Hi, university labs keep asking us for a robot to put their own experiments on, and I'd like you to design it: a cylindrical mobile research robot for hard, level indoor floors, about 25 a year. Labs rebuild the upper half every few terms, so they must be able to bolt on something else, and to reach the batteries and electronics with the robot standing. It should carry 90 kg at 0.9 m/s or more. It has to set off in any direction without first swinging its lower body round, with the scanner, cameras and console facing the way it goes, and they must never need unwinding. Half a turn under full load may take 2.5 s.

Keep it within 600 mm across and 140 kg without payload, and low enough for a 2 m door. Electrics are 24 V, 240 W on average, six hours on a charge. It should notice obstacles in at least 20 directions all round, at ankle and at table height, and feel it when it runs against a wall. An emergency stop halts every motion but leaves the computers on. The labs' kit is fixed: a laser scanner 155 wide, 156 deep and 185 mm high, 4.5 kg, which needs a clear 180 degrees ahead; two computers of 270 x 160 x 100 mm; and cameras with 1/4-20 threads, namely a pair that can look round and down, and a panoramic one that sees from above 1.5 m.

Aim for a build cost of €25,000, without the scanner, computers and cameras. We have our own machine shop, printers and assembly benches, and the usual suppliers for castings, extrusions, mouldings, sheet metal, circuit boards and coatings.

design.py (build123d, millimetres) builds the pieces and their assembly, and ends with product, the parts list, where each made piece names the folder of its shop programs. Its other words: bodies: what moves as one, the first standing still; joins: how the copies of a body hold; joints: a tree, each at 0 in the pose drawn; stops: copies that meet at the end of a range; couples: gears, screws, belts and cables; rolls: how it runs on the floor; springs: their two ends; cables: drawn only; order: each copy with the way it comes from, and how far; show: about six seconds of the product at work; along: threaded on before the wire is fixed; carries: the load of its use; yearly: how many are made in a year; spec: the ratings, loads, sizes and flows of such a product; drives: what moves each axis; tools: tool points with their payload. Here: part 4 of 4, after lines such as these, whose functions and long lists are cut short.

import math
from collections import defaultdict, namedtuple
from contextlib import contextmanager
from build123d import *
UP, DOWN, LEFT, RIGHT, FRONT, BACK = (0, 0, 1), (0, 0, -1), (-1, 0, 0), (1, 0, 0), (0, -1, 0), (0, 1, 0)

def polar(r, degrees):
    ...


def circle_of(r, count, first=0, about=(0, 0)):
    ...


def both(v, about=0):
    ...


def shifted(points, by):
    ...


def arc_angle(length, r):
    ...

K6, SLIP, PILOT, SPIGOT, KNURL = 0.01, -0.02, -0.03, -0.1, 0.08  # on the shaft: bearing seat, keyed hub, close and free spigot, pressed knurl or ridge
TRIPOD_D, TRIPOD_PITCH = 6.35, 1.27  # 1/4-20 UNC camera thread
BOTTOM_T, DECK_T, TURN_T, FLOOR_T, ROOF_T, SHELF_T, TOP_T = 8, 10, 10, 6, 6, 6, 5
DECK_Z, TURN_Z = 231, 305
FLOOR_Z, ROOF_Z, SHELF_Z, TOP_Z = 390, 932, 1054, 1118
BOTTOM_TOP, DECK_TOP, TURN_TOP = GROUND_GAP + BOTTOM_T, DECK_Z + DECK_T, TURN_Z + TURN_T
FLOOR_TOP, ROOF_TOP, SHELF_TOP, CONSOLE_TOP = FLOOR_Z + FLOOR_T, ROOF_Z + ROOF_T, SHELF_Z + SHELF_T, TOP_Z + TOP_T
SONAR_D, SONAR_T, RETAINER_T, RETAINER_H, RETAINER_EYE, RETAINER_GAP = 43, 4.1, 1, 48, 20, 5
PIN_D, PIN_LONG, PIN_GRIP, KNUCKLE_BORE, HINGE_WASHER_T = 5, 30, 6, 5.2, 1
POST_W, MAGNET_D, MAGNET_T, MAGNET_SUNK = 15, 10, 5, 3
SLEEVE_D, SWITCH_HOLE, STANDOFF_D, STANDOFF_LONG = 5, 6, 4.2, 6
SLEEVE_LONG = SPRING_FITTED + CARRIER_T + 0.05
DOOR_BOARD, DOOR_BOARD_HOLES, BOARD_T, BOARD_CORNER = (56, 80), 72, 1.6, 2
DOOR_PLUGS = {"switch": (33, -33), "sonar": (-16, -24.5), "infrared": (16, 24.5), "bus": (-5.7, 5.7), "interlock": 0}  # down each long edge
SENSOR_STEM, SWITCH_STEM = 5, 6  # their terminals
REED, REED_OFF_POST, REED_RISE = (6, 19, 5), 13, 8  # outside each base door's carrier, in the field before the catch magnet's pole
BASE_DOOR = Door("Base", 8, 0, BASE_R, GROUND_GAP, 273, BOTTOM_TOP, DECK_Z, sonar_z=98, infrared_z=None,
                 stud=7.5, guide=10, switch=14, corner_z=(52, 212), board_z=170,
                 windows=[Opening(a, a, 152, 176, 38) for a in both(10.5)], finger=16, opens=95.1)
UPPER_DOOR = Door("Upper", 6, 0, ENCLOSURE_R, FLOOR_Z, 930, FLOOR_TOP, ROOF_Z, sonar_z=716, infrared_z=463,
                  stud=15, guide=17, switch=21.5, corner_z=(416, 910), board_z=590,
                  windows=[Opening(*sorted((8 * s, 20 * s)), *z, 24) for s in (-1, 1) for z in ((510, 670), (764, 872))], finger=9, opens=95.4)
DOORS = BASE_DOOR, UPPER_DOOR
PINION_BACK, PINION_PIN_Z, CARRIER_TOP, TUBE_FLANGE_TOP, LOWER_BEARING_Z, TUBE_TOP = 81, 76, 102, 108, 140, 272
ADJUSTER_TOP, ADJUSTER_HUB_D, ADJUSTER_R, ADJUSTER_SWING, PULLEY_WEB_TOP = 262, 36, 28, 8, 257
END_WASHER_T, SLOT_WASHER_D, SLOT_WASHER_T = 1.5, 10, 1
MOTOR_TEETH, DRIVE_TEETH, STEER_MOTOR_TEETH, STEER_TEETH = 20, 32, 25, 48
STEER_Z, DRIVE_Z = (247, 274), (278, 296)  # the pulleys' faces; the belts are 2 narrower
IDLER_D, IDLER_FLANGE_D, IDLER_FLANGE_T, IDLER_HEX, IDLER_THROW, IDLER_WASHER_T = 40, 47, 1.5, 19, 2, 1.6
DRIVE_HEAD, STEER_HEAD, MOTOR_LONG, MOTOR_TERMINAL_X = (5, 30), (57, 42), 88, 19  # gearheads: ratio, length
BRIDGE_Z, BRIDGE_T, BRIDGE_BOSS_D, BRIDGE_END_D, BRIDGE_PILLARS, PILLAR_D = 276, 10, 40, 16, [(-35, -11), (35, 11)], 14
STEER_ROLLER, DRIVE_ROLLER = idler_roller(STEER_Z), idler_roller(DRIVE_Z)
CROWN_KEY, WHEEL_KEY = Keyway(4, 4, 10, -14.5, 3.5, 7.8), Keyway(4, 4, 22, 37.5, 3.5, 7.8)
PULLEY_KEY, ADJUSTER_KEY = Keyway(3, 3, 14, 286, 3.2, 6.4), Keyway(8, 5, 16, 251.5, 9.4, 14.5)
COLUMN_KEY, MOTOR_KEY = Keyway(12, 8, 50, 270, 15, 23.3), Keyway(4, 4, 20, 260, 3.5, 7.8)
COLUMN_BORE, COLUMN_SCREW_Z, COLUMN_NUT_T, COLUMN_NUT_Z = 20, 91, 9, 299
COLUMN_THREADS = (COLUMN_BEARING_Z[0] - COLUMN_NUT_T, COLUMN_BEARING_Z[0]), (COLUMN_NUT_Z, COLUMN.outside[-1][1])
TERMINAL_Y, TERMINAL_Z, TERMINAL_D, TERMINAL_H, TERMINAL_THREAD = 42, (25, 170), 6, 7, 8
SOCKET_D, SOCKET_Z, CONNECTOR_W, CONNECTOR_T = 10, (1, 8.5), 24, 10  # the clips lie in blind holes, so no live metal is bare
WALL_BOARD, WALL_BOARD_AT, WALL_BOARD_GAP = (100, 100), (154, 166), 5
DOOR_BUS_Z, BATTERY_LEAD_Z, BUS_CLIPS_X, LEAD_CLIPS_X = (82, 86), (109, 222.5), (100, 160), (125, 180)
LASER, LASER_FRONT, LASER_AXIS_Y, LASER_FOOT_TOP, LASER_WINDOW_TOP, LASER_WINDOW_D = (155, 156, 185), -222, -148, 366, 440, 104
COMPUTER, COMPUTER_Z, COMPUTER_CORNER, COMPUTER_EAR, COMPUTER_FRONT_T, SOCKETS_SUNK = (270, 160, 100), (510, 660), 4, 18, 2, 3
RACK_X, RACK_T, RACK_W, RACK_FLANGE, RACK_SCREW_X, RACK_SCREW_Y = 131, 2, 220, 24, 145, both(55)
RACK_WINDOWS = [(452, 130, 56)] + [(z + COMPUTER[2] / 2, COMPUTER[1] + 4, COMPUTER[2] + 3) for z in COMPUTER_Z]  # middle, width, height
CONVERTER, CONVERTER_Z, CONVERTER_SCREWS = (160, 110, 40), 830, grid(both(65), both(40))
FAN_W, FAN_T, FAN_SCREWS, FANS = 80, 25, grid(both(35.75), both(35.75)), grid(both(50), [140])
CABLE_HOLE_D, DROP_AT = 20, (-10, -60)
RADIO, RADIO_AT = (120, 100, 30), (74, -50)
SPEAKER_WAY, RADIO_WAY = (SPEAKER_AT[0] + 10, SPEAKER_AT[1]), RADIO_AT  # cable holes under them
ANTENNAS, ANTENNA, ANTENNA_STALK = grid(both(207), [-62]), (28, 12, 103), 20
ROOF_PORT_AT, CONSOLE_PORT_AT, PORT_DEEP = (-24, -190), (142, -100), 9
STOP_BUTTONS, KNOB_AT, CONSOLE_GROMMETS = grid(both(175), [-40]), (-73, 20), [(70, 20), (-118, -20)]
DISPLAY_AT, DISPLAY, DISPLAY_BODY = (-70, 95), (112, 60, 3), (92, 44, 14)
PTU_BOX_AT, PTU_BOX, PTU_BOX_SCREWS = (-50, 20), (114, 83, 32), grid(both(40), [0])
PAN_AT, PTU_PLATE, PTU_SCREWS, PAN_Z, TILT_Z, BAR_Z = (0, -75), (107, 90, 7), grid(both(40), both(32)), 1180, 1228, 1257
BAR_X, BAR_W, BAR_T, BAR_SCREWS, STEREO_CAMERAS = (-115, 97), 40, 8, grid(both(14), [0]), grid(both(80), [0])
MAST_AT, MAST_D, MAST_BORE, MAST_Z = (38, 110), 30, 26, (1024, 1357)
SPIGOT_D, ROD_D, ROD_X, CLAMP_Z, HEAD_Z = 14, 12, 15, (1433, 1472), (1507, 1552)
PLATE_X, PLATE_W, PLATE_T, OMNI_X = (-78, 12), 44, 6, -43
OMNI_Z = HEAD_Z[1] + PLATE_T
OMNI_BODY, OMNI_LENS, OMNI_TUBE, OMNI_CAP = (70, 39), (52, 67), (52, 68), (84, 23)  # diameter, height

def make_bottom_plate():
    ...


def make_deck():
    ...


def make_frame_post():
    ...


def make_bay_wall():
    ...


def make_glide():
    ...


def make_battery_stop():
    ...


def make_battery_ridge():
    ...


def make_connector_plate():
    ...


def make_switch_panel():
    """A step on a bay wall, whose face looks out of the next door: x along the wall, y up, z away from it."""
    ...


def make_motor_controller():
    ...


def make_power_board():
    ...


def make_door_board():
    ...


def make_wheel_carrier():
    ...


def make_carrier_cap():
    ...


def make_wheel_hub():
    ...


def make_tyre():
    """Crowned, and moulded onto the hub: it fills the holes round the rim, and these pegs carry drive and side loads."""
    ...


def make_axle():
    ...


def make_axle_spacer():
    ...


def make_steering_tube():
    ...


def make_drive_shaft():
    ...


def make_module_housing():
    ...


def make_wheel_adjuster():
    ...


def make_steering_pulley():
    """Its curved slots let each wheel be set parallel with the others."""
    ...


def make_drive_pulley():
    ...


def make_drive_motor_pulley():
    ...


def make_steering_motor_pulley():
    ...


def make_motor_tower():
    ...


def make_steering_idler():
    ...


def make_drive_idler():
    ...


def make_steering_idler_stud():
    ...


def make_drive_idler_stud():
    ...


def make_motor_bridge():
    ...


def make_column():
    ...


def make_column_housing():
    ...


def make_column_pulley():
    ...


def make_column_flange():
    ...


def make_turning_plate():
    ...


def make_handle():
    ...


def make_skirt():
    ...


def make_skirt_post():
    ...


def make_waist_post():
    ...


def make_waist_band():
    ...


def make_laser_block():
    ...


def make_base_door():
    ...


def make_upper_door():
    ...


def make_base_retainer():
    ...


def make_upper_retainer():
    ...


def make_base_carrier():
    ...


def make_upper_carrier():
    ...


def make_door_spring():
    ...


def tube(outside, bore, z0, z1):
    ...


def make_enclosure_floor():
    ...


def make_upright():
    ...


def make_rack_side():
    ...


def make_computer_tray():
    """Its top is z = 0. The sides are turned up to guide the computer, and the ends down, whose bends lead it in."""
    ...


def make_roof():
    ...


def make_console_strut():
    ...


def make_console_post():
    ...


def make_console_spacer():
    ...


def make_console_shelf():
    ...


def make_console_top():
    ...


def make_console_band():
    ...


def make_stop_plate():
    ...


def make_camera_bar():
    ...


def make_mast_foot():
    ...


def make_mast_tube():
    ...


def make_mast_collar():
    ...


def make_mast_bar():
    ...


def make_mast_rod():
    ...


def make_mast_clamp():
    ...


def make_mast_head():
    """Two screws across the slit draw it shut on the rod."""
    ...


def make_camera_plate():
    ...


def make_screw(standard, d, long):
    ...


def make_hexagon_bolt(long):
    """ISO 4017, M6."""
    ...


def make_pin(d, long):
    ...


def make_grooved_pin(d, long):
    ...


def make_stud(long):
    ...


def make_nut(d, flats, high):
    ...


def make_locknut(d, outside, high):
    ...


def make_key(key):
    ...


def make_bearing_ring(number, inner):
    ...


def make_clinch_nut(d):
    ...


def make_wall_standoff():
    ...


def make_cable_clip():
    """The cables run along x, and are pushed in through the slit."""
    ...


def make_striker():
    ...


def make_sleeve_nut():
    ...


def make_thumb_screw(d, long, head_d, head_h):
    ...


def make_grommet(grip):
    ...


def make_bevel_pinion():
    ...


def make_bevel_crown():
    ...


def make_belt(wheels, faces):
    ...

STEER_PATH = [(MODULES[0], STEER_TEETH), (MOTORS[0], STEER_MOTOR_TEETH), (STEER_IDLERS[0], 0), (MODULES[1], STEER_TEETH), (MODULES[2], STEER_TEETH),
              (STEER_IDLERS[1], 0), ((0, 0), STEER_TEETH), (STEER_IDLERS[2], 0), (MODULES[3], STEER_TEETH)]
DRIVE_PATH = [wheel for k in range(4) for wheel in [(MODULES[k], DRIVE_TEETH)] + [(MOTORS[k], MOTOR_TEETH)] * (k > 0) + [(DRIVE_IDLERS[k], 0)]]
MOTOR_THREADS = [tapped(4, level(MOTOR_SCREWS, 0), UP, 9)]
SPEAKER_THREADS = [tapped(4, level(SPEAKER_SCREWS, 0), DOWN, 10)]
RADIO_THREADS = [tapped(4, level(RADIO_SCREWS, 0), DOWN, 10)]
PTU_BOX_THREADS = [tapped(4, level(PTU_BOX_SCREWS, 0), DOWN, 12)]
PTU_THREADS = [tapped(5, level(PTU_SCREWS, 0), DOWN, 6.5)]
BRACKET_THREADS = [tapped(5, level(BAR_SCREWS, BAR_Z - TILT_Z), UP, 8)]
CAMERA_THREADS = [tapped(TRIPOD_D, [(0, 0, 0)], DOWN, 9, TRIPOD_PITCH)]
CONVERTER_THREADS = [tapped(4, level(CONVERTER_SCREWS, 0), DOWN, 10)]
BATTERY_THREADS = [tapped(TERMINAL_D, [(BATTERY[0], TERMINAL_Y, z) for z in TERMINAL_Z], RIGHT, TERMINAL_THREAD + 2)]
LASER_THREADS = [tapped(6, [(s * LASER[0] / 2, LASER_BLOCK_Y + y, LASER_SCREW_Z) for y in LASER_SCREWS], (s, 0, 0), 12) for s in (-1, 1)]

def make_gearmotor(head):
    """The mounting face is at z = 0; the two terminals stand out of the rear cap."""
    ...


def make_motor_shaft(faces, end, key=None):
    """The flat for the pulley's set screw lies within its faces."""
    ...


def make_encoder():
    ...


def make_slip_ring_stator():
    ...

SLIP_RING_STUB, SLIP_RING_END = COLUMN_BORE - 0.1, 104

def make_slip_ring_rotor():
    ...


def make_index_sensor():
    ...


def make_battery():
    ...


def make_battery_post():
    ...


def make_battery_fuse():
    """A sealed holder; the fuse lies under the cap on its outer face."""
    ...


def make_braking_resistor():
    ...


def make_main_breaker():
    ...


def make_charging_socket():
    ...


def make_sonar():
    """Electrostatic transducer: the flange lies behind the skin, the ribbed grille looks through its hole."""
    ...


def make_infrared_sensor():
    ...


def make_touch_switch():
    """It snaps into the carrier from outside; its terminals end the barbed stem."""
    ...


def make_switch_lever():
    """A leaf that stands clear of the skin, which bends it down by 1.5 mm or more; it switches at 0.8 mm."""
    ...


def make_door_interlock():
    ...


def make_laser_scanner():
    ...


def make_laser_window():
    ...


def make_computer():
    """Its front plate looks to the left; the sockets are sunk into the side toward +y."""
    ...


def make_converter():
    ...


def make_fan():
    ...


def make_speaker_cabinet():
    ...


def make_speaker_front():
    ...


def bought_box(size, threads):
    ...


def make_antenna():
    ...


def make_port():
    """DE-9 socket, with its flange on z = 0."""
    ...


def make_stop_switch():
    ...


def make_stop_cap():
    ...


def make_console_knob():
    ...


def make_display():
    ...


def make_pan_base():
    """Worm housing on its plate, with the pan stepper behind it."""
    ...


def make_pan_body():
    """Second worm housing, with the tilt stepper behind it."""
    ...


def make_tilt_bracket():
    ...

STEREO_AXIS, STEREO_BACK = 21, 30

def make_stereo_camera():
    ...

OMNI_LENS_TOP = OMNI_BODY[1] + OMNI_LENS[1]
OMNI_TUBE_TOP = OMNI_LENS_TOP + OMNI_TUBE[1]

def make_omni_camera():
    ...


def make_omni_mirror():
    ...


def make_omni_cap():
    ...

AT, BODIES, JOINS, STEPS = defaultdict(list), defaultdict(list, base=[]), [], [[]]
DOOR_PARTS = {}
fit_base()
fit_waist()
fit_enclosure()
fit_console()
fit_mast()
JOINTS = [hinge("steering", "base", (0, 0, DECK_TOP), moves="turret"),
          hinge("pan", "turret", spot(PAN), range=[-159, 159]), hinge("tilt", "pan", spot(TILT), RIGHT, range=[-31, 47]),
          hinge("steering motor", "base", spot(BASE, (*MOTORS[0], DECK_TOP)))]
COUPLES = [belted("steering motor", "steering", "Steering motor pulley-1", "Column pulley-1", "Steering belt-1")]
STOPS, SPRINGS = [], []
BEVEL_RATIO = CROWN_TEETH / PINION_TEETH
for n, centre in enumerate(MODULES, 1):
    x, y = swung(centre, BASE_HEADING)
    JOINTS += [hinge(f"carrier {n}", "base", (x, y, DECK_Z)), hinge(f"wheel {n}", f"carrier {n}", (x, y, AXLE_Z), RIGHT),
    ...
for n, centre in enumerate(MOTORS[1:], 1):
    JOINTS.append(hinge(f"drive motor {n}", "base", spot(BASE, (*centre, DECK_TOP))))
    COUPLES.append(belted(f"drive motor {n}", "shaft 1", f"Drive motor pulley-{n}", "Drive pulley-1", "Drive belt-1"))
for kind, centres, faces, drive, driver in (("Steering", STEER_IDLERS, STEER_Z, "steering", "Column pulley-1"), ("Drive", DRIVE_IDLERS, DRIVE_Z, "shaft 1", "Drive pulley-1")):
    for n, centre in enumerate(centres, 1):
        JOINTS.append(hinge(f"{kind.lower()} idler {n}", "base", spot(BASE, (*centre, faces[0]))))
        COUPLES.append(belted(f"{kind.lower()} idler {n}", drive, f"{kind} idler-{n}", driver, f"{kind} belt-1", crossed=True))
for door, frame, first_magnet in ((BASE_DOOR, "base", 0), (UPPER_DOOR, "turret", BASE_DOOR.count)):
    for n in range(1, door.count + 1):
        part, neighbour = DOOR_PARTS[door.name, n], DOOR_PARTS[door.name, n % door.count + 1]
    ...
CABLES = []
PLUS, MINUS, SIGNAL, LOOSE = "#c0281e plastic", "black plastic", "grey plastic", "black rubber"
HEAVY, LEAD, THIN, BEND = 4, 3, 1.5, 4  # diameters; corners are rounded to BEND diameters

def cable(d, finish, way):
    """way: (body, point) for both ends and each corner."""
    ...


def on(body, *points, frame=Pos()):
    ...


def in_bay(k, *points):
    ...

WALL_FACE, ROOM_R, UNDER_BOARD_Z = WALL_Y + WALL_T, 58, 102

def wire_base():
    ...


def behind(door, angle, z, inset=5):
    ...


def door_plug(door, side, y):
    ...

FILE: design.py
def wire_door(door, n):
    part = DOOR_PARTS[door.name, n]
    half = len(door.sensors) // 2
    slots = [(-1, k) for k in range(len(door.sensors) - half)] + [(1, k) for k in range(half)][::-1]
    leads = [(a, z, side, DOOR_PLUGS[kind][k], k) for kind, z in zip(("sonar", "infrared"), door.rows) for a, (side, k) in zip(door.sensors, slots)]
    leads += [(side * door.switch, z, side, y, None) for side in (-1, 1) for z, y in zip(door.corner_z, DOOR_PLUGS["switch"])]
    for angle, z, side, y, k in leads:
        plug = door_plug(door, side, y)
        beside = side * arc_angle(DOOR_BOARD[0] / 2 + (8 if k is None else 14 - 3 * k), door.inner_r)
        if k is None:
            start = on(part["hinged"], (*polar(door.carrier_r - SWITCH_STEM, angle), z), frame=part["at"])
        else:
            start = on(part["floating"], (*polar(door.sonar_r - SONAR_T - SENSOR_STEM, angle), z), behind(door, angle, z, 6), frame=part["at"])
        run = [behind(door, beside, z + math.copysign(24, plug[2] - z))] * (abs(plug[2] - z) > 40) + [behind(door, beside, plug[2]), plug]
        cable(THIN, SIGNAL, start + on(part["hinged"], *run, frame=part["at"]))
    if door is BASE_DOOR:
        plug, end = door_plug(door, -1, DOOR_PLUGS["interlock"]), door.latch_z + REED_RISE + REED[1] / 2
        r, window = door.carrier_r + REED[2] / 2, door.windows[0]
        outside = [(*polar(r, angle), z) for angle, z in ((door.reed_angle, end), (door.reed_angle, end + 6), (window.a0 - 2.5, plug[2] - 4))]
        cable(THIN, SIGNAL, on(part["hinged"], *outside, behind(door, window.a0 - 1, plug[2], 7), plug, frame=part["at"]))


def from_door(door, n, index, z, frame_body):
    """From a bus plug to the hinge, along its axis to height z, and away inward."""
    part, plug = DOOR_PARTS[door.name, n], door_plug(door, 1, DOOR_PLUGS["bus"][index])
    angle = math.degrees(math.atan2(door.pin[1], door.pin[0]))
    axis = polar(math.hypot(*door.pin) - LEAD * index, angle)
    return (on(part["hinged"], plug, behind(door, angle / 2, plug[2]), (*axis, plug[2]), frame=part["at"])
            + on(frame_body, (*axis, z), behind(door, angle, z, 28), frame=part["at"]))


def from_base_door(n, index):
    lane, z = WALL_FACE + 4, DOOR_BUS_Z[index]
    along = [(180, lane, z)] if n % 2 else [(lane, 180, z)]
    return from_door(BASE_DOOR, n, index, z, "base") + in_bay((n - 1) // 2, *along, (lane, lane, z))


# ---------------------------------------------------------------- turret
REAR_Y, LOFT_Z, RING_Z, WINDOW_Z, NETWORK_X = 172, 790, 888, RACK_WINDOWS[0][0], -65
BUNDLE = circle_of(4.6, 9, 70, DROP_AT) + [DROP_AT]


def from_computer(n, x, z, lane=0):
    """Out of a socket toward the back, and up or down to height z."""
    socket_z = COMPUTER_Z[n] + COMPUTER[2] / 2
    return [(x, COMPUTER[1] / 2 - SOCKETS_SUNK, socket_z), (x, REAR_Y + lane, socket_z), (x, REAR_Y + lane, z)]


def from_converter(y, z):
    x = RACK_X + RACK_T + 12
    return [(x, y, CONVERTER_Z - CONVERTER[1] / 2 - 10), (x, y, z)]


def from_rotor(x, y, z):
    return [(x, y, SLIP_RING_END), (x, y, z)]


def through_roof(slot, z):
    return [(*BUNDLE[slot], LOFT_Z + 5 * slot), (*BUNDLE[slot], z)]


def to_console(n, x, slot, z):
    return from_computer(n, x, LOFT_Z + 5 * slot, -6 * n) + through_roof(slot, z)


def turret_cable(d, finish, *points):
    cable(d, finish, on("turret", *points))


def wire_enclosure():
    for y, finish in ((-2, PLUS), (2, MINUS)):
        turret_cable(LEAD, finish, *from_rotor(5, y, WINDOW_Z), *from_converter(3 * y, WINDOW_Z)[::-1])
    turret_cable(HEAVY, SIGNAL, *from_rotor(0, 5, WINDOW_Z), *from_computer(0, 0, WINDOW_Z)[::-1])
    for n, y in enumerate((36, 48)):
        socket = from_computer(n, 100, 0)[:2]
        turret_cable(HEAVY, MINUS, *from_converter(y, socket[0][2]), (RACK_SCREW_X, REAR_Y, socket[0][2]), *socket[::-1])
    turret_cable(HEAVY, SIGNAL, *from_computer(0, NETWORK_X, 0)[:2], *from_computer(1, NETWORK_X, 0)[1::-1])
    laser = [[(x, LASER_FRONT + LASER[1], WINDOW_Z + 14), (x, -30, WINDOW_Z + 14)] for x in both(45)]
    turret_cable(HEAVY, SIGNAL, laser[0][0], *from_computer(0, -45, WINDOW_Z + 14)[::-1])
    turret_cable(HEAVY, MINUS, *laser[1], *from_converter(-30, WINDOW_Z + 14)[::-1])
    for x, y in FANS:
        turret_cable(2, MINUS, *from_computer(1, x, ROOF_Z - FAN_T, y + FAN_W / 2 - 1 - REAR_Y))
    turret_cable(LEAD, MINUS, *from_computer(1, -100, LOFT_Z, -6), (*SPEAKER_WAY, LOFT_Z), (*SPEAKER_WAY, ROOF_TOP))
    turret_cable(LEAD, SIGNAL, *from_computer(0, -90, LOFT_Z - 10), (*ROOF_PORT_AT, LOFT_Z - 10), (*ROOF_PORT_AT, ROOF_TOP - PORT_DEEP))
    for x, y in ANTENNAS:
        side, z = math.copysign(1, x), ROOF_Z - 22
        start = shifted([RADIO_WAY], (3 * side, 0))[0]
        turret_cable(LEAD, MINUS, (*start, ROOF_TOP), (*start, z), (side * 115, -122, z), (side * 155, -122, z), (side * 175, y, z), (x, y, z), (x, y, ROOF_Z - 4))
    door = UPPER_DOOR
    bus = lambda n, index: from_door(door, n, index, RING_Z + 4 * index, "turret")
    cable(LEAD, SIGNAL, on("turret", *from_computer(0, -80, RING_Z)) + bus(3, 0)[::-1])
    for n in range(3, 2 + door.count):
        between = on("turret", behind(door, door.middles[(n - 1) % door.count] + 57, RING_Z + 2, 28))
        cable(LEAD, SIGNAL, bus((n - 1) % door.count + 1, 1) + between + bus(n % door.count + 1, 0)[::-1])


def wire_console():
    stop_z, box_front, box_z = TOP_Z - 24, PTU_BOX_AT[1] - PTU_BOX[1] / 2, SHELF_TOP + 24
    (left, y), (right, _) = STOP_BUTTONS
    turret_cable(LEAD, SIGNAL, *from_rotor(-5, 0, WINDOW_Z - 8), (-20, REAR_Y, WINDOW_Z - 8), (-20, REAR_Y, LOFT_Z + 15), *through_roof(3, stop_z), (left + 7, y, stop_z + TOP_T))
    turret_cable(LEAD, SIGNAL, (left + 5, y - 5, stop_z + TOP_T), (left + 50, y - 45, stop_z), (right - 50, y - 45, stop_z), (right - 5, y - 5, stop_z + TOP_T))
    turret_cable(LEAD, MINUS, *from_rotor(0, -5, WINDOW_Z - 16), (26, -5, WINDOW_Z - 16), (26, REAR_Y, WINDOW_Z - 16), (26, REAR_Y, LOFT_Z),
                 *through_roof(0, box_z), (BUNDLE[0][0], box_front, box_z))
    turret_cable(LEAD, SIGNAL, *to_console(0, -10, 1, box_z), (BUNDLE[1][0] - 8, box_front, box_z))
    display = DISPLAY_AT[1] - DISPLAY_BODY[1] / 2, TOP_Z - 5
    turret_cable(LEAD, SIGNAL, *to_console(0, -35, 2, TOP_Z - 16), (-40, 20, TOP_Z - 16), (-40, *display))
    turret_cable(2, SIGNAL, (KNOB_AT[0], KNOB_AT[1] + 4, TOP_Z - 9), (KNOB_AT[0], *display))
    turret_cable(LEAD, SIGNAL, *to_console(0, 45, 4, stop_z - 10), (*CONSOLE_PORT_AT, stop_z - 10), (*CONSOLE_PORT_AT, CONSOLE_TOP - PORT_DEEP))
    x, y = RADIO_AT[0] + RADIO[0] / 2 - 12, RADIO_AT[1]
    turret_cable(LEAD, "#6a3f86 plastic", *to_console(1, -10, 5, ROOF_TOP + 30), (-10, y - 70, ROOF_TOP + 14), (x - 45, y - 78, ROOF_TOP + 14),
                 (x, y - 78, ROOF_TOP + 22), (x, y - RADIO[1] / 2, ROOF_TOP + 22))
    turret_cable(LEAD, PLUS, *to_console(1, 0, 6, ROOF_TOP + 30), (40, y, ROOF_TOP + 48), (x - 14, y + 20, ROOF_TOP + 48), (x - 14, y + 20, ROOF_TOP + RADIO[2]))
    (gx, gy), (hx, hy) = CONSOLE_GROMMETS
    stepper = PAN_AT[1] + 49, PAN_Z - 15
    turret_cable(LEAD, LOOSE, (PTU_BOX_AT[0] - 40, box_front, box_z - 8), (PTU_BOX_AT[0] - 40, box_front - 24, box_z - 8), (hx, hy - 22, box_z - 8), (hx, hy, box_z + 12),
                 (hx, hy, PAN_Z + 8), (hx + 45, stepper[0], PAN_Z + 16), (-40, *stepper), (PAN_AT[0] - 8, *stepper))
    for (x, _), slot, socket, dx in zip(STEREO_CAMERAS, (7, 8), (10, 37), both(3)):
        z, back = BAR_Z + BAR_T + STEREO_AXIS, PAN_AT[1] + STEREO_BACK
        rise = on("turret", *to_console(1, socket, slot, stop_z), (gx + dx, gy - 3, stop_z), (gx + dx, gy - 3, PAN_Z + 15),
                  (gx + dx - 5, gy + 48, TILT_Z + 20), (gx + dx - 22, gy + 48, z + 25))  # the loop is the slack for pan and tilt
        cable(LEAD, LOOSE, rise + on("tilt", (dx, back + 20, z), (x, back + 20, z), (x, back, z)))
    x, y = MAST_AT
    turret_cable(HEAVY, LOOSE, *to_console(1, 80, 9, stop_z + 5), (gx, gy + 3, stop_z + 5), (gx, gy + 3, PAN_Z - 20), (x + 24, y - 22, PAN_Z + 30), (x + 31, y - 8, MAST_Z[1] - 20),
                 (x + 24, y - 6, CLAMP_Z[0] - 30), (x + 34, y, CLAMP_Z[1] - 10), (x + 30, y, OMNI_Z + 14), (x + OMNI_X + OMNI_BODY[0] / 2, y, OMNI_Z + 18))


wire_base()
for door in DOORS:
    for n in range(1, door.count + 1):
        wire_door(door, n)
wire_enclosure()
wire_console()

# ================================================================ materials and bought units
ALUMINIUM, SHEET, STEEL = "aluminium 6061-T6", "aluminium 5052-H32", "steel C45"
RED, BLACK_PAINT, BLACK, BRIGHT = "#b51c30 paint", "black paint", "black anodised", "aluminium"
BLACKENED, DARK, GOLD = "blackened steel", "black plastic", "#b9a95e paint"
STEERING_MOTOR = f"brushed servo gearmotor 24 V 75 W 3100 rpm, planetary gearbox {STEER_HEAD[0]}:1, with encoder"
DRIVE_MOTOR = f"brushed servo gearmotor 24 V 75 W 3100 rpm, planetary gearbox {DRIVE_HEAD[0]}:1"
SLIP_RING, TOUCH_SWITCH = "slip ring with torque arm, 2 x 15 A and 12 ways of 2 A", "snap-in lever microswitch 30 V 0.1 A"
SCANNER, SPEECH = "laser scanner, 180 degrees, 24 V 17 W", "speaker with amplifier 12 V 3 W"
STOP_BUTTON, PAN_TILT = "emergency stop button 16 mm, latching, normally closed, 24 V 2 A", "pan-tilt unit, two stepper motors with worm gearboxes, 24 V"
PANORAMIC = "panoramic mirror camera 12 V 3 W"
MOTOR_TORQUE, EFFICIENCY, MOTOR_RPM = 0.231, 0.6, 3100  # N m at 75 W
DRIVE_RATIO = DRIVE_HEAD[0] * DRIVE_TEETH / MOTOR_TEETH * BEVEL_RATIO
STEER_RATIO = STEER_HEAD[0] * STEER_TEETH / STEER_MOTOR_TEETH
DRIVE_TORQUE, STEER_TORQUE = (round(MOTOR_TORQUE * EFFICIENCY * ratio, 1) for ratio in (3 * DRIVE_RATIO, STEER_RATIO))
STEER_PEAK = 20  # the controller's limit: 524 N in the belt, of the 600 N that the ten teeth in mesh on the motor's pulley bear


def made(folder, material, finish, **more):
    return {"folder": folder, "material": material, "finish": finish, **more}


def bought(name, finish=None, **more):
    return {"bought": name, **({"finish": finish} if finish else {}), **more}


def male(d, pitch, z0, z1):
    return {"male": True, "d": d, "pitch": pitch, "from": [0, 0, z0], "to": [0, 0, z1]}


def inside(d, pitch, z0, z1):
    return {**male(d, pitch, z0, z1), "male": False}


def female(groups):
    return [{"male": False, "d": h.size, "pitch": h.pitch, "from": list(p), "to": list(Vector(p) - Vector(h.way) * h.depth)} for h in groups for p in h.points]


def copies(name, piece):
    return [place * piece for place in AT[name]]


if __name__ == "__main__":
    assembly = Compound(children=[
        *copies("Bottom plate", make_bottom_plate()),  # Bottom plate
        *copies("Deck", make_deck()),  # Deck
        *copies("Frame post", make_frame_post()),  # Frame post
        *copies("Battery stop", make_battery_stop()),  # Battery stop
        *copies("Skirt post", make_skirt_post()),  # Skirt post
        *copies("Wheel carrier", make_wheel_carrier()),  # Wheel carrier
        *copies("Carrier cap", make_carrier_cap()),  # Carrier cap
        *copies("Wheel hub", make_wheel_hub()),  # Wheel hub
        *copies("Module housing", make_module_housing()),  # Module housing
        *copies("Motor tower", make_motor_tower()),  # Motor tower
        *copies("Motor bridge", make_motor_bridge()),  # Motor bridge
        *copies("Column housing", make_column_housing()),  # Column housing
        *copies("Column flange", make_column_flange()),  # Column flange
        *copies("Turning plate", make_turning_plate()),  # Turning plate
        *copies("Waist post", make_waist_post()),  # Waist post
        *copies("Laser block", make_laser_block()),  # Laser block
        *copies("Enclosure floor", make_enclosure_floor()),  # Enclosure floor
        *copies("Upright", make_upright()),  # Upright
        *copies("Roof", make_roof()),  # Roof
        *copies("Console strut", make_console_strut()),  # Console strut
        *copies("Console post", make_console_post()),  # Console post
        *copies("Mast foot", make_mast_foot()),  # Mast foot
        *copies("Mast tube", make_mast_tube()),  # Mast tube
        *copies("Mast collar", make_mast_collar()),  # Mast collar
        *copies("Mast bar", make_mast_bar()),  # Mast bar
        *copies("Mast clamp", make_mast_clamp()),  # Mast clamp
        *copies("Mast rod", make_mast_rod()),  # Mast rod
        *copies("Mast head", make_mast_head()),  # Mast head
        *copies("Steering pulley", make_steering_pulley()),  # Steering pulley
        *copies("Drive pulley", make_drive_pulley()),  # Drive pulley
        *copies("Drive motor pulley", make_drive_motor_pulley()),  # Drive motor pulley
        *copies("Steering motor pulley", make_steering_motor_pulley()),  # Steering motor pulley
        *copies("Column pulley", make_column_pulley()),  # Column pulley
        *copies("Steering idler", make_steering_idler()),  # Steering idler
        *copies("Drive idler", make_drive_idler()),  # Drive idler
        *copies("Console shelf", make_console_shelf()),  # Console shelf
        *copies("Console spacer", make_console_spacer()),  # Console spacer
        *copies("Camera bar", make_camera_bar()),  # Camera bar
        *copies("Camera plate", make_camera_plate()),  # Camera plate
        *copies("Stop plate", make_stop_plate()),  # Stop plate
        *copies("Axle spacer", make_axle_spacer()),  # Axle spacer
        *copies("Axle", make_axle()),  # Axle
        *copies("Drive shaft", make_drive_shaft()),  # Drive shaft
        *copies("Wheel adjuster", make_wheel_adjuster()),  # Wheel adjuster
        *copies("Steering idler stud", make_steering_idler_stud()),  # Steering idler stud
        *copies("Drive idler stud", make_drive_idler_stud()),  # Drive idler stud
        *copies("Steering tube", make_steering_tube()),  # Steering tube
        *copies("Column", make_column()),  # Column
        *copies("Base door", make_base_door()),  # Base door
        *copies("Upper door", make_upper_door()),  # Upper door
        *copies("Console top", make_console_top()),  # Console top
        *copies("Console band", make_console_band()),  # Console band
        *copies("Skirt", make_skirt()),  # Skirt
        *copies("Waist band", make_waist_band()),  # Waist band
        *copies("Base carrier", make_base_carrier()),  # Base carrier
        *copies("Upper carrier", make_upper_carrier()),  # Upper carrier
        *copies("Base retainer", make_base_retainer()),  # Base retainer
        *copies("Upper retainer", make_upper_retainer()),  # Upper retainer
        *copies("Rack side", make_rack_side()),  # Rack side
        *copies("Computer tray", make_computer_tray()),  # Computer tray
        *copies("Switch panel", make_switch_panel()),  # Switch panel
        *copies("Bay wall", make_bay_wall()),  # Bay wall
        *copies("Connector plate", make_connector_plate()),  # Connector plate
        *copies("Battery ridge", make_battery_ridge()),  # Battery ridge
        *copies("Handle", make_handle()),  # Handle
        *copies("Tyre", make_tyre()),  # Tyre
        *copies("Glide", make_glide()),  # Glide
        *copies("Door spring", make_door_spring()),  # Door spring
        *copies("Door board", make_door_board()),  # Door board
        *copies("Motor controller", make_motor_controller()),  # Motor controller
        *copies("Power board", make_power_board()),  # Power board
        *copies("Axle bearing inner", make_bearing_ring("6001", True)),  # Axle bearing inner
        *copies("Axle bearing outer", make_bearing_ring("6001", False)),  # Axle bearing outer
        *copies("Shaft bearing inner", make_bearing_ring("6800", True)),  # Shaft bearing inner
        *copies("Shaft bearing outer", make_bearing_ring("6800", False)),  # Shaft bearing outer
        *copies("Lower steering bearing inner", make_bearing_ring("6906", True)),  # Lower steering bearing inner
        *copies("Lower steering bearing outer", make_bearing_ring("6906", False)),  # Lower steering bearing outer
        *copies("Upper steering bearing inner", make_bearing_ring("6005", True)),  # Upper steering bearing inner
        *copies("Upper steering bearing outer", make_bearing_ring("6005", False)),  # Upper steering bearing outer
        *copies("Column bearing inner", make_bearing_ring("6208", True)),  # Column bearing inner
        *copies("Column bearing outer", make_bearing_ring("6208", False)),  # Column bearing outer
        *copies("Tower bearing inner", make_bearing_ring("6801", True)),  # Tower bearing inner
        *copies("Tower bearing outer", make_bearing_ring("6801", False)),  # Tower bearing outer
        *copies("Bridge bearing inner", make_bearing_ring("6001", True)),  # Bridge bearing inner
        *copies("Bridge bearing outer", make_bearing_ring("6001", False)),  # Bridge bearing outer
        *copies("Idler bearing inner", make_bearing_ring("6902", True)),  # Idler bearing inner
        *copies("Idler bearing outer", make_bearing_ring("6902", False)),  # Idler bearing outer
        *copies("Bevel pinion", make_bevel_pinion()),  # Bevel pinion
        *copies("Bevel crown", make_bevel_crown()),  # Bevel crown
        *copies("Steering belt", make_belt(STEER_PATH, STEER_Z)),  # Steering belt
        *copies("Drive belt", make_belt(DRIVE_PATH, DRIVE_Z)),  # Drive belt
        *copies("Steering motor", make_gearmotor(STEER_HEAD[1])),  # Steering motor
        *copies("Steering motor shaft", make_motor_shaft(STEER_Z, BRIDGE_Z + BRIDGE_T - 1, MOTOR_KEY)),  # Steering motor shaft
        *copies("Steering encoder", make_encoder()),  # Steering encoder
        *copies("Drive motor", make_gearmotor(DRIVE_HEAD[1])),  # Drive motor
        *copies("Drive motor shaft", make_motor_shaft(DRIVE_Z, DRIVE_Z[1] - 1)),  # Drive motor shaft
        *copies("Drive encoder", make_encoder()),  # Drive encoder
        *copies("Slip ring stator", make_slip_ring_stator()),  # Slip ring stator
        *copies("Slip ring rotor", make_slip_ring_rotor()),  # Slip ring rotor
        *copies("Index sensor", make_index_sensor()),  # Index sensor
        *copies("Battery", make_battery()),  # Battery
        *copies("Battery clip", tube(SOCKET_D + KNURL, TERMINAL_D, *SOCKET_Z)),  # Battery clip
        *copies("Battery post", make_battery_post()),  # Battery post
        *copies("Battery fuse", make_battery_fuse()),  # Battery fuse
        *copies("Braking resistor", make_braking_resistor()),  # Braking resistor
        *copies("Main breaker", make_main_breaker()),  # Main breaker
        *copies("Charging socket", make_charging_socket()),  # Charging socket
        *copies("Panel nut", make_nut(8, 11, 2)),  # Panel nut
        *copies("Knob nut", make_nut(10, 14, 2)),  # Knob nut
        *copies("Sensor nut", make_nut(12, 17, 4)),  # Sensor nut
        *copies("Stop nut", make_nut(16, 19, 3)),  # Stop nut
        *copies("Sonar", make_sonar()),  # Sonar
        *copies("Infrared sensor", make_infrared_sensor()),  # Infrared sensor
        *copies("Touch switch", make_touch_switch()),  # Touch switch
        *copies("Switch lever", make_switch_lever()),  # Switch lever
        *copies("Door interlock", make_door_interlock()),  # Door interlock
        *copies("Door striker", make_striker()),  # Door striker
        *copies("Door magnet", make_pin(MAGNET_D, MAGNET_T)),  # Door magnet
        *copies("Laser scanner", make_laser_scanner()),  # Laser scanner
        *copies("Laser window", make_laser_window()),  # Laser window
        *copies("Computer", make_computer()),  # Computer
        *copies("Power converter", make_converter()),  # Power converter
        *copies("Fan", make_fan()),  # Fan
        *copies("Speaker cabinet", make_speaker_cabinet()),  # Speaker cabinet
        *copies("Speaker front", make_speaker_front()),  # Speaker front
        *copies("Radio", bought_box(RADIO, RADIO_THREADS)),  # Radio
        *copies("Antenna", make_antenna()),  # Antenna
        *copies("Port", make_port()),  # Port
        *copies("Grommet", make_grommet(SHELF_T)),  # Grommet
        *copies("Console grommet", make_grommet(TOP_T)),  # Console grommet
        *copies("Stop switch", make_stop_switch()),  # Stop switch
        *copies("Stop button", make_stop_cap()),  # Stop button
        *copies("Console knob", make_console_knob()),  # Console knob
        *copies("Display", make_display()),  # Display
        *copies("Pan-tilt controller", bought_box(PTU_BOX, PTU_BOX_THREADS)),  # Pan-tilt controller
        *copies("Pan base", make_pan_base()),  # Pan base
        *copies("Pan body", make_pan_body()),  # Pan body
        *copies("Tilt bracket", make_tilt_bracket()),  # Tilt bracket
        *copies("Stereo camera", make_stereo_camera()),  # Stereo camera
        *copies("Panoramic camera", make_omni_camera()),  # Panoramic camera
        *copies("Panoramic tube", tube(OMNI_TUBE[0], OMNI_TUBE[0] - 5, OMNI_LENS_TOP, OMNI_TUBE_TOP)),  # Panoramic tube
        *copies("Panoramic mirror", make_omni_mirror()),  # Panoramic mirror
        *copies("Panoramic cap", make_omni_cap()),  # Panoramic cap
        *copies("Mast knob", make_thumb_screw(6, 14, 24, 14)),  # Mast knob
        *copies("Camera screw", make_thumb_screw(TRIPOD_D, 14, 15, 7)),  # Camera screw
        *copies("Tube locknut", make_locknut(25, 38, 7)),  # Tube locknut
        *copies("Column locknut", make_locknut(40, 58, COLUMN_NUT_T)),  # Column locknut
        *copies("Axle key", make_key(WHEEL_KEY)),  # Axle key
        *copies("Crown key", make_key(CROWN_KEY)),  # Crown key
        *copies("Pulley key", make_key(PULLEY_KEY)),  # Pulley key
        *copies("Adjuster key", make_key(ADJUSTER_KEY)),  # Adjuster key
        *copies("Column key", make_key(COLUMN_KEY)),  # Column key
        *copies("Pinion pin", make_pin(3 + KNURL, 16)),  # Pinion pin
        *copies("Battery pin", make_grooved_pin(6, 16)),  # Battery pin
        *copies("Hinge pin", make_grooved_pin(PIN_D, PIN_LONG)),  # Hinge pin
        *copies("Hinge washer", tube(10, 5.3, 0, HINGE_WASHER_T)),  # Hinge washer
        *copies("End washer", tube(16, 4.3, 0, END_WASHER_T)),  # End washer
        *copies("Idler washer", tube(18, 6.4, 0, IDLER_WASHER_T)),  # Idler washer
        *copies("Slot washer", tube(SLOT_WASHER_D, 5.3, 0, SLOT_WASHER_T)),  # Slot washer
        *copies("Idler spacer", tube(19, 15.1, 0, STEER_ROLLER.start - DECK_TOP)),  # Idler spacer
        *copies("Bridge pillar", tube(PILLAR_D, 6.4, 0, BRIDGE_Z - DECK_TOP)),  # Bridge pillar
        *copies("Wall standoff", make_wall_standoff()),  # Wall standoff
        *copies("Cable clip", make_cable_clip()),  # Cable clip
        *copies("Board standoff", tube(STANDOFF_D, 3, 0, STANDOFF_LONG)),  # Board standoff
        *copies("Guide stud", make_stud(10)),  # Guide stud
        *copies("Retainer stud", make_stud(12)),  # Retainer stud
        *copies("Retainer spacer", tube(6, 3.2, 0, RETAINER_GAP)),  # Retainer spacer
        *copies("Nut M3", make_nut(3, 5.5, 2.4)),  # Nut M3
        *copies("Sleeve nut", make_sleeve_nut()),  # Sleeve nut
        *copies("Clinch nut M4", make_clinch_nut(4)),  # Clinch nut M4
        *copies("Clinch nut M5", make_clinch_nut(5)),  # Clinch nut M5
        *copies("Black screw M4x8", make_screw("ISO7380", 4, 8)),  # Black screw M4x8
        *copies("Button screw M3x6", make_screw("ISO7380", 3, 6)),  # Button screw M3x6
        *copies("Button screw M3x8", make_screw("ISO7380", 3, 8)),  # Button screw M3x8
        *copies("Button screw M4x10", make_screw("ISO7380", 4, 10)),  # Button screw M4x10

        *copies("Button screw M4x12", make_screw("ISO7380", 4, 12)),  # Button screw M4x12
        *copies("Button screw M4x16", make_screw("ISO7380", 4, 16)),  # Button screw M4x16
        *copies("Button screw M4x20", make_screw("ISO7380", 4, 20)),  # Button screw M4x20
        *copies("Button screw M4x8", make_screw("ISO7380", 4, 8)),  # Button screw M4x8
        *copies("Button screw M5x10", make_screw("ISO7380", 5, 10)),  # Button screw M5x10
        *copies("Button screw M5x8", make_screw("ISO7380", 5, 8)),  # Button screw M5x8
        *copies("Cap screw M4x20", make_screw("ISO4762", 4, 20)),  # Cap screw M4x20
        *copies("Cap screw M4x30", make_screw("ISO4762", 4, 30)),  # Cap screw M4x30
        *copies("Cap screw M5x12", make_screw("ISO4762", 5, 12)),  # Cap screw M5x12
        *copies("Cap screw M5x16", make_screw("ISO4762", 5, 16)),  # Cap screw M5x16
        *copies("Cap screw M5x25", make_screw("ISO4762", 5, 25)),  # Cap screw M5x25
        *copies("Cap screw M6x20", make_screw("ISO4762", 6, 20)),  # Cap screw M6x20
        *copies("Cap screw M6x40", make_screw("ISO4762", 6, 40)),  # Cap screw M6x40
        *copies("Cap screw M6x55", make_screw("ISO4762", 6, 55)),  # Cap screw M6x55
        *copies("Hexagon bolt M6x55", make_hexagon_bolt(55)),  # Hexagon bolt M6x55
        *copies("Hexagon bolt M6x65", make_hexagon_bolt(65)),  # Hexagon bolt M6x65
        *copies("Set screw M4x8", make_screw("ISO4026", 4, 8)),  # Set screw M4x8
        *copies("Set screw M5x5", make_screw("ISO4026", 5, 5)),  # Set screw M5x5
        *copies("Set screw M5x8", make_screw("ISO4026", 5, 8)),  # Set screw M5x8
        *copies("Sunk screw M3x6", make_screw("ISO10642", 3, 6)),  # Sunk screw M3x6
        *copies("Sunk screw M3x8", make_screw("ISO10642", 3, 8)),  # Sunk screw M3x8
        *copies("Sunk screw M4x12", make_screw("ISO10642", 4, 12)),  # Sunk screw M4x12
        *copies("Sunk screw M5x12", make_screw("ISO10642", 5, 12)),  # Sunk screw M5x12
        *copies("Sunk screw M5x16", make_screw("ISO10642", 5, 16)),  # Sunk screw M5x16
        *copies("Sunk screw M5x20", make_screw("ISO10642", 5, 20)),  # Sunk screw M5x20
        *copies("Sunk screw M6x20", make_screw("ISO10642", 6, 20)),  # Sunk screw M6x20
    ])

product = {
    "name": "Cylindrical synchronous-drive research robot",
    "yearly": 25,
    "pieces": {
        "Bottom plate": made("bottom_plate", ALUMINIUM, BLACK),
        "Deck": made("deck", ALUMINIUM, BLACK),
        "Frame post": made("frame_post", ALUMINIUM, BLACK),
        "Battery stop": made("battery_stop", ALUMINIUM, BLACK),
        "Skirt post": made("skirt_post", ALUMINIUM, BLACK),
        "Wheel carrier": made("wheel_carrier", ALUMINIUM, BLACK),
        "Carrier cap": made("carrier_cap", ALUMINIUM, BLACK),
        "Wheel hub": made("wheel_hub", ALUMINIUM, BLACK),
        "Module housing": made("module_housing", ALUMINIUM, BLACK),
        "Motor tower": made("motor_tower", ALUMINIUM, BLACK),
        "Motor bridge": made("motor_bridge", ALUMINIUM, BLACK),
        "Column housing": made("column_housing", ALUMINIUM, BLACK),
        "Column flange": made("column_flange", ALUMINIUM, BLACK),
        "Turning plate": made("turning_plate", ALUMINIUM, BLACK),
        "Waist post": made("waist_post", ALUMINIUM, BLACK),
        "Laser block": made("laser_block", ALUMINIUM, BLACK),
        "Enclosure floor": made("enclosure_floor", ALUMINIUM, BLACK),
        "Upright": made("upright", ALUMINIUM, BLACK),
        "Roof": made("roof", ALUMINIUM, BLACK),
        "Console strut": made("console_strut", ALUMINIUM, BLACK),
        "Console post": made("console_post", ALUMINIUM, BLACK),
        "Mast foot": made("mast_foot", ALUMINIUM, BLACK),
        "Mast tube": made("mast_tube", ALUMINIUM, BLACK),
        "Mast collar": made("mast_collar", ALUMINIUM, BLACK),
        "Mast bar": made("mast_bar", ALUMINIUM, BLACK),
        "Mast clamp": made("mast_clamp", ALUMINIUM, BLACK),
        "Mast rod": made("mast_rod", ALUMINIUM, BLACK),
        "Mast head": made("mast_head", ALUMINIUM, BLACK),
        "Steering pulley": made("steering_pulley", ALUMINIUM, BRIGHT),
        "Drive pulley": made("drive_pulley", ALUMINIUM, BRIGHT),
        "Drive motor pulley": made("drive_motor_pulley", ALUMINIUM, BRIGHT),
        "Steering motor pulley": made("steering_motor_pulley", ALUMINIUM, BRIGHT),
        "Column pulley": made("column_pulley", ALUMINIUM, BRIGHT),
        "Steering idler": made("steering_idler", ALUMINIUM, BRIGHT),
        "Drive idler": made("drive_idler", ALUMINIUM, BRIGHT),
        "Console shelf": made("console_shelf", ALUMINIUM, BRIGHT),
        "Console spacer": made("console_spacer", ALUMINIUM, BRIGHT),
        "Camera bar": made("camera_bar", ALUMINIUM, BRIGHT),
        "Camera plate": made("camera_plate", ALUMINIUM, BRIGHT),
        "Stop plate": made("stop_plate", ALUMINIUM, BRIGHT),
        "Axle spacer": made("axle_spacer", ALUMINIUM, BRIGHT),
        "Axle": made("axle", STEEL, BLACKENED),
        "Drive shaft": made("drive_shaft", STEEL, BLACKENED),
        "Wheel adjuster": made("wheel_adjuster", STEEL, BLACKENED),
        "Steering idler stud": made("steering_idler_stud", STEEL, BLACKENED),
        "Drive idler stud": made("drive_idler_stud", STEEL, BLACKENED),
        "Steering tube": made("steering_tube", STEEL, BLACKENED, threads=[male(25, 1.5, ADJUSTER_TOP, TUBE_TOP)]),
        "Column": made("column", STEEL, BLACKENED, threads=[male(40, 1.5, *ends) for ends in COLUMN_THREADS]),
        "Base door": made("base_door", SHEET, RED),
        "Upper door": made("upper_door", SHEET, RED),
        "Console top": made("console_top", SHEET, RED),
        "Console band": made("console_band", SHEET, RED),
        "Skirt": made("skirt", SHEET, BLACK_PAINT),
        "Waist band": made("waist_band", SHEET, BLACK_PAINT),
        "Base carrier": made("base_carrier", SHEET, BRIGHT),
        "Upper carrier": made("upper_carrier", SHEET, BRIGHT),
        "Base retainer": made("base_retainer", SHEET, BRIGHT),
        "Upper retainer": made("upper_retainer", SHEET, BRIGHT),
        "Rack side": made("rack_side", SHEET, BRIGHT),
        "Computer tray": made("computer_tray", SHEET, BRIGHT),
        "Switch panel": made("switch_panel", SHEET, BRIGHT),
        "Bay wall": made("bay_wall", "phenolic laminate", "#9a7b48 plastic"),
        "Connector plate": made("connector_plate", "phenolic laminate", "#9a7b48 plastic"),
        "Battery ridge": made("battery_ridge", "phenolic laminate", "#9a7b48 plastic"),
        "Handle": made("handle", "mild steel S235", BLACK_PAINT),
        "Tyre": made("tyre", "TPU", "#303030 plastic"),
        "Glide": made("glide", "PA6", DARK),
        "Door spring": made("door_spring", "stainless steel 304", "stainless steel"),
        "Door board": made("door_board", "FR4", "green plastic"),
        "Motor controller": made("motor_controller", "FR4", "green plastic"),
        "Power board": made("power_board", "FR4", "green plastic"),
        "Axle bearing inner": bought("BEARING 6001"),
        "Axle bearing outer": bought("BEARING 6001"),
        "Shaft bearing inner": bought("BEARING 6800"),
        "Shaft bearing outer": bought("BEARING 6800"),
        "Lower steering bearing inner": bought("ball bearing 6906-2Z", "steel"),
        "Lower steering bearing outer": bought("ball bearing 6906-2Z", "steel"),
        "Upper steering bearing inner": bought("BEARING 6005"),
        "Upper steering bearing outer": bought("BEARING 6005"),
        "Column bearing inner": bought("ball bearing 6208-2Z", "steel"),
        "Column bearing outer": bought("ball bearing 6208-2Z", "steel"),
        "Tower bearing inner": bought("BEARING 6801"),
        "Tower bearing outer": bought("BEARING 6801"),
        "Bridge bearing inner": bought("BEARING 6001"),
        "Bridge bearing outer": bought("BEARING 6001"),
        "Idler bearing inner": bought("BEARING 6902"),
        "Idler bearing outer": bought("BEARING 6902"),
        "Bevel pinion": bought("hardened bevel gear, module 1.25, 16 teeth", "steel"),
        "Bevel crown": bought("hardened bevel gear, module 1.25, 32 teeth", "steel"),
        "Steering belt": bought("toothed belt 25 T5/1800, steel cord", "black rubber", grams=115, material="rubber"),
        "Drive belt": bought("toothed belt 16 T5/1580, steel cord", "black rubber", grams=60, material="rubber"),
        "Steering motor": bought(STEERING_MOTOR, GOLD, grams=1400, threads=female(MOTOR_THREADS)),
        "Steering motor shaft": bought(STEERING_MOTOR, "steel", grams=65),
        "Steering encoder": bought(STEERING_MOTOR, DARK, grams=20),
        "Drive motor": bought(DRIVE_MOTOR, GOLD, grams=1200, threads=female(MOTOR_THREADS)),
        "Drive motor shaft": bought(DRIVE_MOTOR, "steel", grams=70),
        "Drive encoder": bought(DRIVE_MOTOR, DARK, grams=20),
        "Slip ring stator": bought(SLIP_RING, DARK, grams=180),
        "Slip ring rotor": bought(SLIP_RING, "brass", grams=80),
        "Index sensor": bought("inductive sensor M12, 4 mm range, 24 V, NPN open collector", "nickel", grams=35, threads=[male(12, 1, -2, TURN_Z - 8 - DECK_Z)]),
        "Battery": bought("lithium iron phosphate battery 12.8 V 35 Ah, size U1, with M6 insert terminals, handle and protection circuit, for two in series and two in parallel",
                          "dark grey plastic", grams=4800, material="ABS",
                          threads=female(BATTERY_THREADS)),
        "Battery clip": bought("knurled push-on clip for a 6 mm battery post, 60 A, its spring basket floating 0.5 mm", "brass", material="brass C360"),
        "Battery post": bought("screw-in contact post 6 mm, M6", "brass", material="brass C360", threads=[male(TERMINAL_D, 1, 0, -TERMINAL_THREAD)]),
        "Battery fuse": bought("sealed in-line holder with mini blade fuse, 32 V 30 A", DARK, grams=10, material="PA6"),
        "Braking resistor": bought("aluminium-housed braking resistor 2 ohm 100 W, with lead", GOLD, grams=115, material=ALUMINIUM),
        "Main breaker": bought("thermal circuit breaker with toggle, 32 V 35 A", DARK, grams=25, threads=[male(8, 1, 0, 7)]),
        "Charging socket": bought("DC charging socket 30 V 8 A", DARK, grams=8, threads=[male(8, 1, 0, 7)]),
        "Panel nut": bought("panel nut M8x1", "nickel", threads=[inside(8, 1, 0, 2)]),
        "Knob nut": bought("panel nut M10x0.75", "nickel", threads=[inside(10, 0.75, 0, 2)]),
        "Sensor nut": bought("panel nut M12x1", "nickel", threads=[inside(12, 1, 0, 4)]),
        "Stop nut": bought("panel nut M16x1", "nickel", threads=[inside(16, 1, 0, 3)]),
        "Sonar": bought("electrostatic ultrasonic transducer 50 kHz, 43 mm", "#a39a72 paint", grams=8),
        "Infrared sensor": bought("infrared range sensor 5 V", DARK, grams=4),
        "Touch switch": bought(TOUCH_SWITCH, DARK, grams=1, material="PA6"),
        "Switch lever": bought(TOUCH_SWITCH, "stainless steel", material="stainless spring steel 301", flexible=True),
        "Door interlock": bought("self-adhesive reed switch, normally open, 100 V 0.5 A, pulls in at 2.5 mT", DARK, grams=1, material="ABS"),
        "Door striker": bought("knurled press-in steel strike button, 11 mm head", "zinc steel", material="mild steel S235"),
        "Door magnet": bought("MAGNET 10x5"),
        "Laser scanner": bought(SCANNER, "#e6bd1c paint", grams=4400, threads=female(LASER_THREADS)),
        "Laser window": bought(SCANNER, "black plastic", grams=100),
        "Computer": bought("industrial computer 12 V 70 W, with two network ports", "#b9b6a8 paint", grams=3500),
        "Power converter": bought("DC converter 24 V to 12 V 15 A and 5 V 5 A", BLACK, grams=900, threads=female(CONVERTER_THREADS)),
        "Fan": bought("fan 80 x 25, 12 V 1.5 W, with finger guard", DARK, grams=80),
        "Speaker cabinet": bought(SPEECH, "black plastic", grams=350, threads=female(SPEAKER_THREADS)),
        "Speaker front": bought(SPEECH, "white plastic", grams=50),
        "Radio": bought("wireless network adapter 5 V 4 W", "#6f777c plastic", grams=350, threads=female(RADIO_THREADS)),
        "Antenna": bought("paddle antenna 2.4 GHz", "#dfe3ec plastic", grams=45, threads=[male(8, 1, -ROOF_T - 4, 0)]),
        "Port": bought("DE-9 panel socket", "nickel", grams=8),
        "Grommet": bought("rubber cable bush for a 20 mm hole in 6 mm", "black rubber", material="rubber"),
        "Console grommet": bought("rubber cable bush for a 20 mm hole in 5 mm", "black rubber", material="rubber"),
        "Stop switch": bought(STOP_BUTTON, "chrome", grams=20, threads=[male(16, 1, -TOP_T - 4, 0)]),
        "Stop button": bought(STOP_BUTTON, "#7a1418 plastic", grams=2),
        "Console knob": bought("rotary encoder with push knob, 5 V", DARK, grams=20, threads=[male(10, 0.75, -TOP_T - 3, 0)]),
        "Display": bought("LCD module 5 V in its bezel", DARK, grams=90),
        "Pan-tilt controller": bought("stepper controller for the pan-tilt unit, 24 V 13 W", DARK, grams=230, threads=female(PTU_BOX_THREADS)),
        "Pan base": bought(PAN_TILT, BRIGHT, grams=720, threads=female(PTU_THREADS)),
        "Pan body": bought(PAN_TILT, "#5b5478 paint", grams=540),
        "Tilt bracket": bought(PAN_TILT, "#5b5478 paint", grams=100, threads=female(BRACKET_THREADS)),
        "Stereo camera": bought("video camera with lens, 12 V 2 W", "#59636e paint", grams=120, threads=female(CAMERA_THREADS)),
        "Panoramic camera": bought(PANORAMIC, BLACK_PAINT, grams=450, threads=female(CAMERA_THREADS)),
        "Panoramic tube": bought(PANORAMIC, "clear", grams=60, material="glass"),
        "Panoramic mirror": bought(PANORAMIC, "chrome", grams=45),
        "Panoramic cap": bought(PANORAMIC, BLACK_PAINT, grams=90),
        "Mast knob": bought("star knob screw M6x14", "black plastic", grams=12, threads=[male(6, 1, 0, -14)]),
        "Camera screw": bought("knurled camera screw 1/4-20", "stainless steel", threads=[male(TRIPOD_D, TRIPOD_PITCH, 0, -14)]),
        "Tube locknut": bought("self-locking locknut, size KM5, M25x1.5", "steel", threads=[inside(25, 1.5, 0, 7)]),
        "Column locknut": bought("self-locking locknut, size KM8, M40x1.5", "steel", threads=[inside(40, 1.5, 0, COLUMN_NUT_T)]),
        "Axle key": bought("parallel key DIN 6885 4x4x22", "steel"),
        "Crown key": bought("parallel key DIN 6885 4x4x10", "steel"),
        "Pulley key": bought("parallel key DIN 6885 3x3x14", "steel"),
        "Adjuster key": bought("parallel key DIN 6885-3 8x5x16", "steel"),
        "Column key": bought("parallel key DIN 6885 12x8x50", "steel"),
        "Pinion pin": bought("grooved pin ISO 8740 3x16", "steel"),
        "Battery pin": bought("grooved pin ISO 8745 6x16", "steel"),
        "Hinge pin": bought("grooved pin ISO 8745 5x30", "steel"),
        "Hinge washer": bought("NYLON M5"),
        "End washer": bought("wide washer 4.3 x 16 x 1.5", "zinc steel"),
        "Idler washer": bought("wide washer ISO 7093 M6", "zinc steel"),
        "Slot washer": bought("ISO7089 M5"),
        "Idler spacer": bought("steel spacer ring 15 x 19 x 4.5", "zinc steel"),
        "Bridge pillar": bought("aluminium spacer 6.4 x 14 x 35", BRIGHT, material=ALUMINIUM),
        "Wall standoff": bought("hexagon standoff M3 x 5, male and female", "nickel", threads=[inside(3, 0.5, 0, WALL_BOARD_GAP - 1), male(3, 0.5, WALL_BOARD_GAP, WALL_BOARD_GAP + 5)]),
        "Cable clip": bought("self-adhesive cable clip 10 x 5", "white plastic", material="PA6"),
        "Board standoff": bought("STANDOFF M3x6"),
        "Guide stud": bought("STUD M3x10", RED),
        "Retainer stud": bought("STUD M3x12", RED),
        "Retainer spacer": bought("aluminium spacer 3.2 x 6 x 5", BRIGHT, material=ALUMINIUM),
        "Nut M3": bought("ISO4032 M3"),
        "Sleeve nut": bought("sleeve nut M3, barrel 5 x 10.5", "nickel", threads=[inside(3, 0.5, -SLEEVE_LONG, -1)]),
        "Clinch nut M4": bought("CLINCH M4"),
        "Clinch nut M5": bought("CLINCH M5"),
        "Black screw M4x8": bought("ISO7380 M4x8", "blackened steel"),
        "Button screw M3x6": bought("ISO7380 M3x6"),
        "Button screw M3x8": bought("ISO7380 M3x8"),
        "Button screw M4x10": bought("ISO7380 M4x10"),
        "Button screw M4x12": bought("ISO7380 M4x12"),
        "Button screw M4x16": bought("ISO7380 M4x16"),
        "Button screw M4x20": bought("ISO7380 M4x20"),
        "Button screw M4x8": bought("ISO7380 M4x8"),
        "Button screw M5x10": bought("ISO7380 M5x10"),
        "Button screw M5x8": bought("ISO7380 M5x8"),
        "Cap screw M4x20": bought("ISO4762 M4x20"),
        "Cap screw M4x30": bought("ISO4762 M4x30"),
        "Cap screw M5x12": bought("ISO4762 M5x12"),
        "Cap screw M5x16": bought("ISO4762 M5x16"),
        "Cap screw M5x25": bought("ISO4762 M5x25"),
        "Cap screw M6x20": bought("ISO4762 M6x20"),
        "Cap screw M6x40": bought("ISO4762 M6x40"),
        "Cap screw M6x55": bought("ISO4762 M6x55"),
        "Hexagon bolt M6x55": bought("ISO4017 M6x55"),
        "Hexagon bolt M6x65": bought("ISO4017 M6x65"),
        "Set screw M4x8": bought("ISO4026 M4x8"),
        "Set screw M5x5": bought("ISO4026 M5x5"),
        "Set screw M5x8": bought("ISO4026 M5x8"),
        "Sunk screw M3x6": bought("ISO10642 M3x6"),
        "Sunk screw M3x8": bought("ISO10642 M3x8"),
        "Sunk screw M4x12": bought("ISO10642 M4x12"),
        "Sunk screw M5x12": bought("ISO10642 M5x12"),
        "Sunk screw M5x16": bought("ISO10642 M5x16"),
        "Sunk screw M5x20": bought("ISO10642 M5x20"),
        "Sunk screw M6x20": bought("ISO10642 M6x20"),
    },
    "bodies": dict(BODIES),
    "joins": JOINS,
    "joints": JOINTS,
    "stops": STOPS,
    "couples": COUPLES,
    "springs": SPRINGS,
    "cables": CABLES,
    "order": STEPS[0],
    "rolls": {"along": list(FRONT), "wheels": [[f"wheel {n}", f"Tyre-{n}"] for n in (1, 2, 3, 4)], "driven_by": "wheel 1"},
    "drives": [
        # All three drive motors pull on the one belt for all four wheels; their rating together stands with the first
        {"joint": "wheel 1", "by": ["Drive motor-1", "Drive motor shaft-1"], "rated": DRIVE_TORQUE, "peak": 2 * DRIVE_TORQUE,
         "speed": round(MOTOR_RPM * 6 / DRIVE_RATIO), "with": "steering"},
        {"joint": "steering", "by": ["Steering motor-1", "Steering motor shaft-1"], "rated": STEER_TORQUE, "peak": STEER_PEAK, "speed": 160},
        {"joint": "pan", "by": ["Pan base-1", "Pan body-1"], "rated": 1.5, "peak": 2, "speed": 300},
        {"joint": "tilt", "by": ["Pan body-1", "Tilt bracket-1"], "rated": 1.5, "peak": 2, "speed": 300}],
    "tools": [{"on": "Roof-1", "at": [0, 0, ROOF_TOP], "payload_kg": 90}, {"on": "Camera bar-1", "at": [*PAN_AT, BAR_Z + BAR_T], "payload_kg": 1.4}],
    "carries": [{"on": ["Roof-1"], "newtons": 883}],
    "show": [{"move": {"wheel 1": 720}, "seconds": 1.5}, {"move": {"pan": 80, "tilt": 30}, "seconds": 0.8},
             {"move": {"pan": -80, "tilt": -20}, "seconds": 1}, {"move": {"steering": 180, "pan": 0, "tilt": 0}, "seconds": 1.4},
             {"move": {"steering": 360}, "seconds": 1.4}, {"move": {"wheel 1": 0}, "seconds": 1.5}],
    "spec": {"grams": 97000, "size": [525, 525, None], "volts": 24, "watts": 240, "run_hours": 6},
}
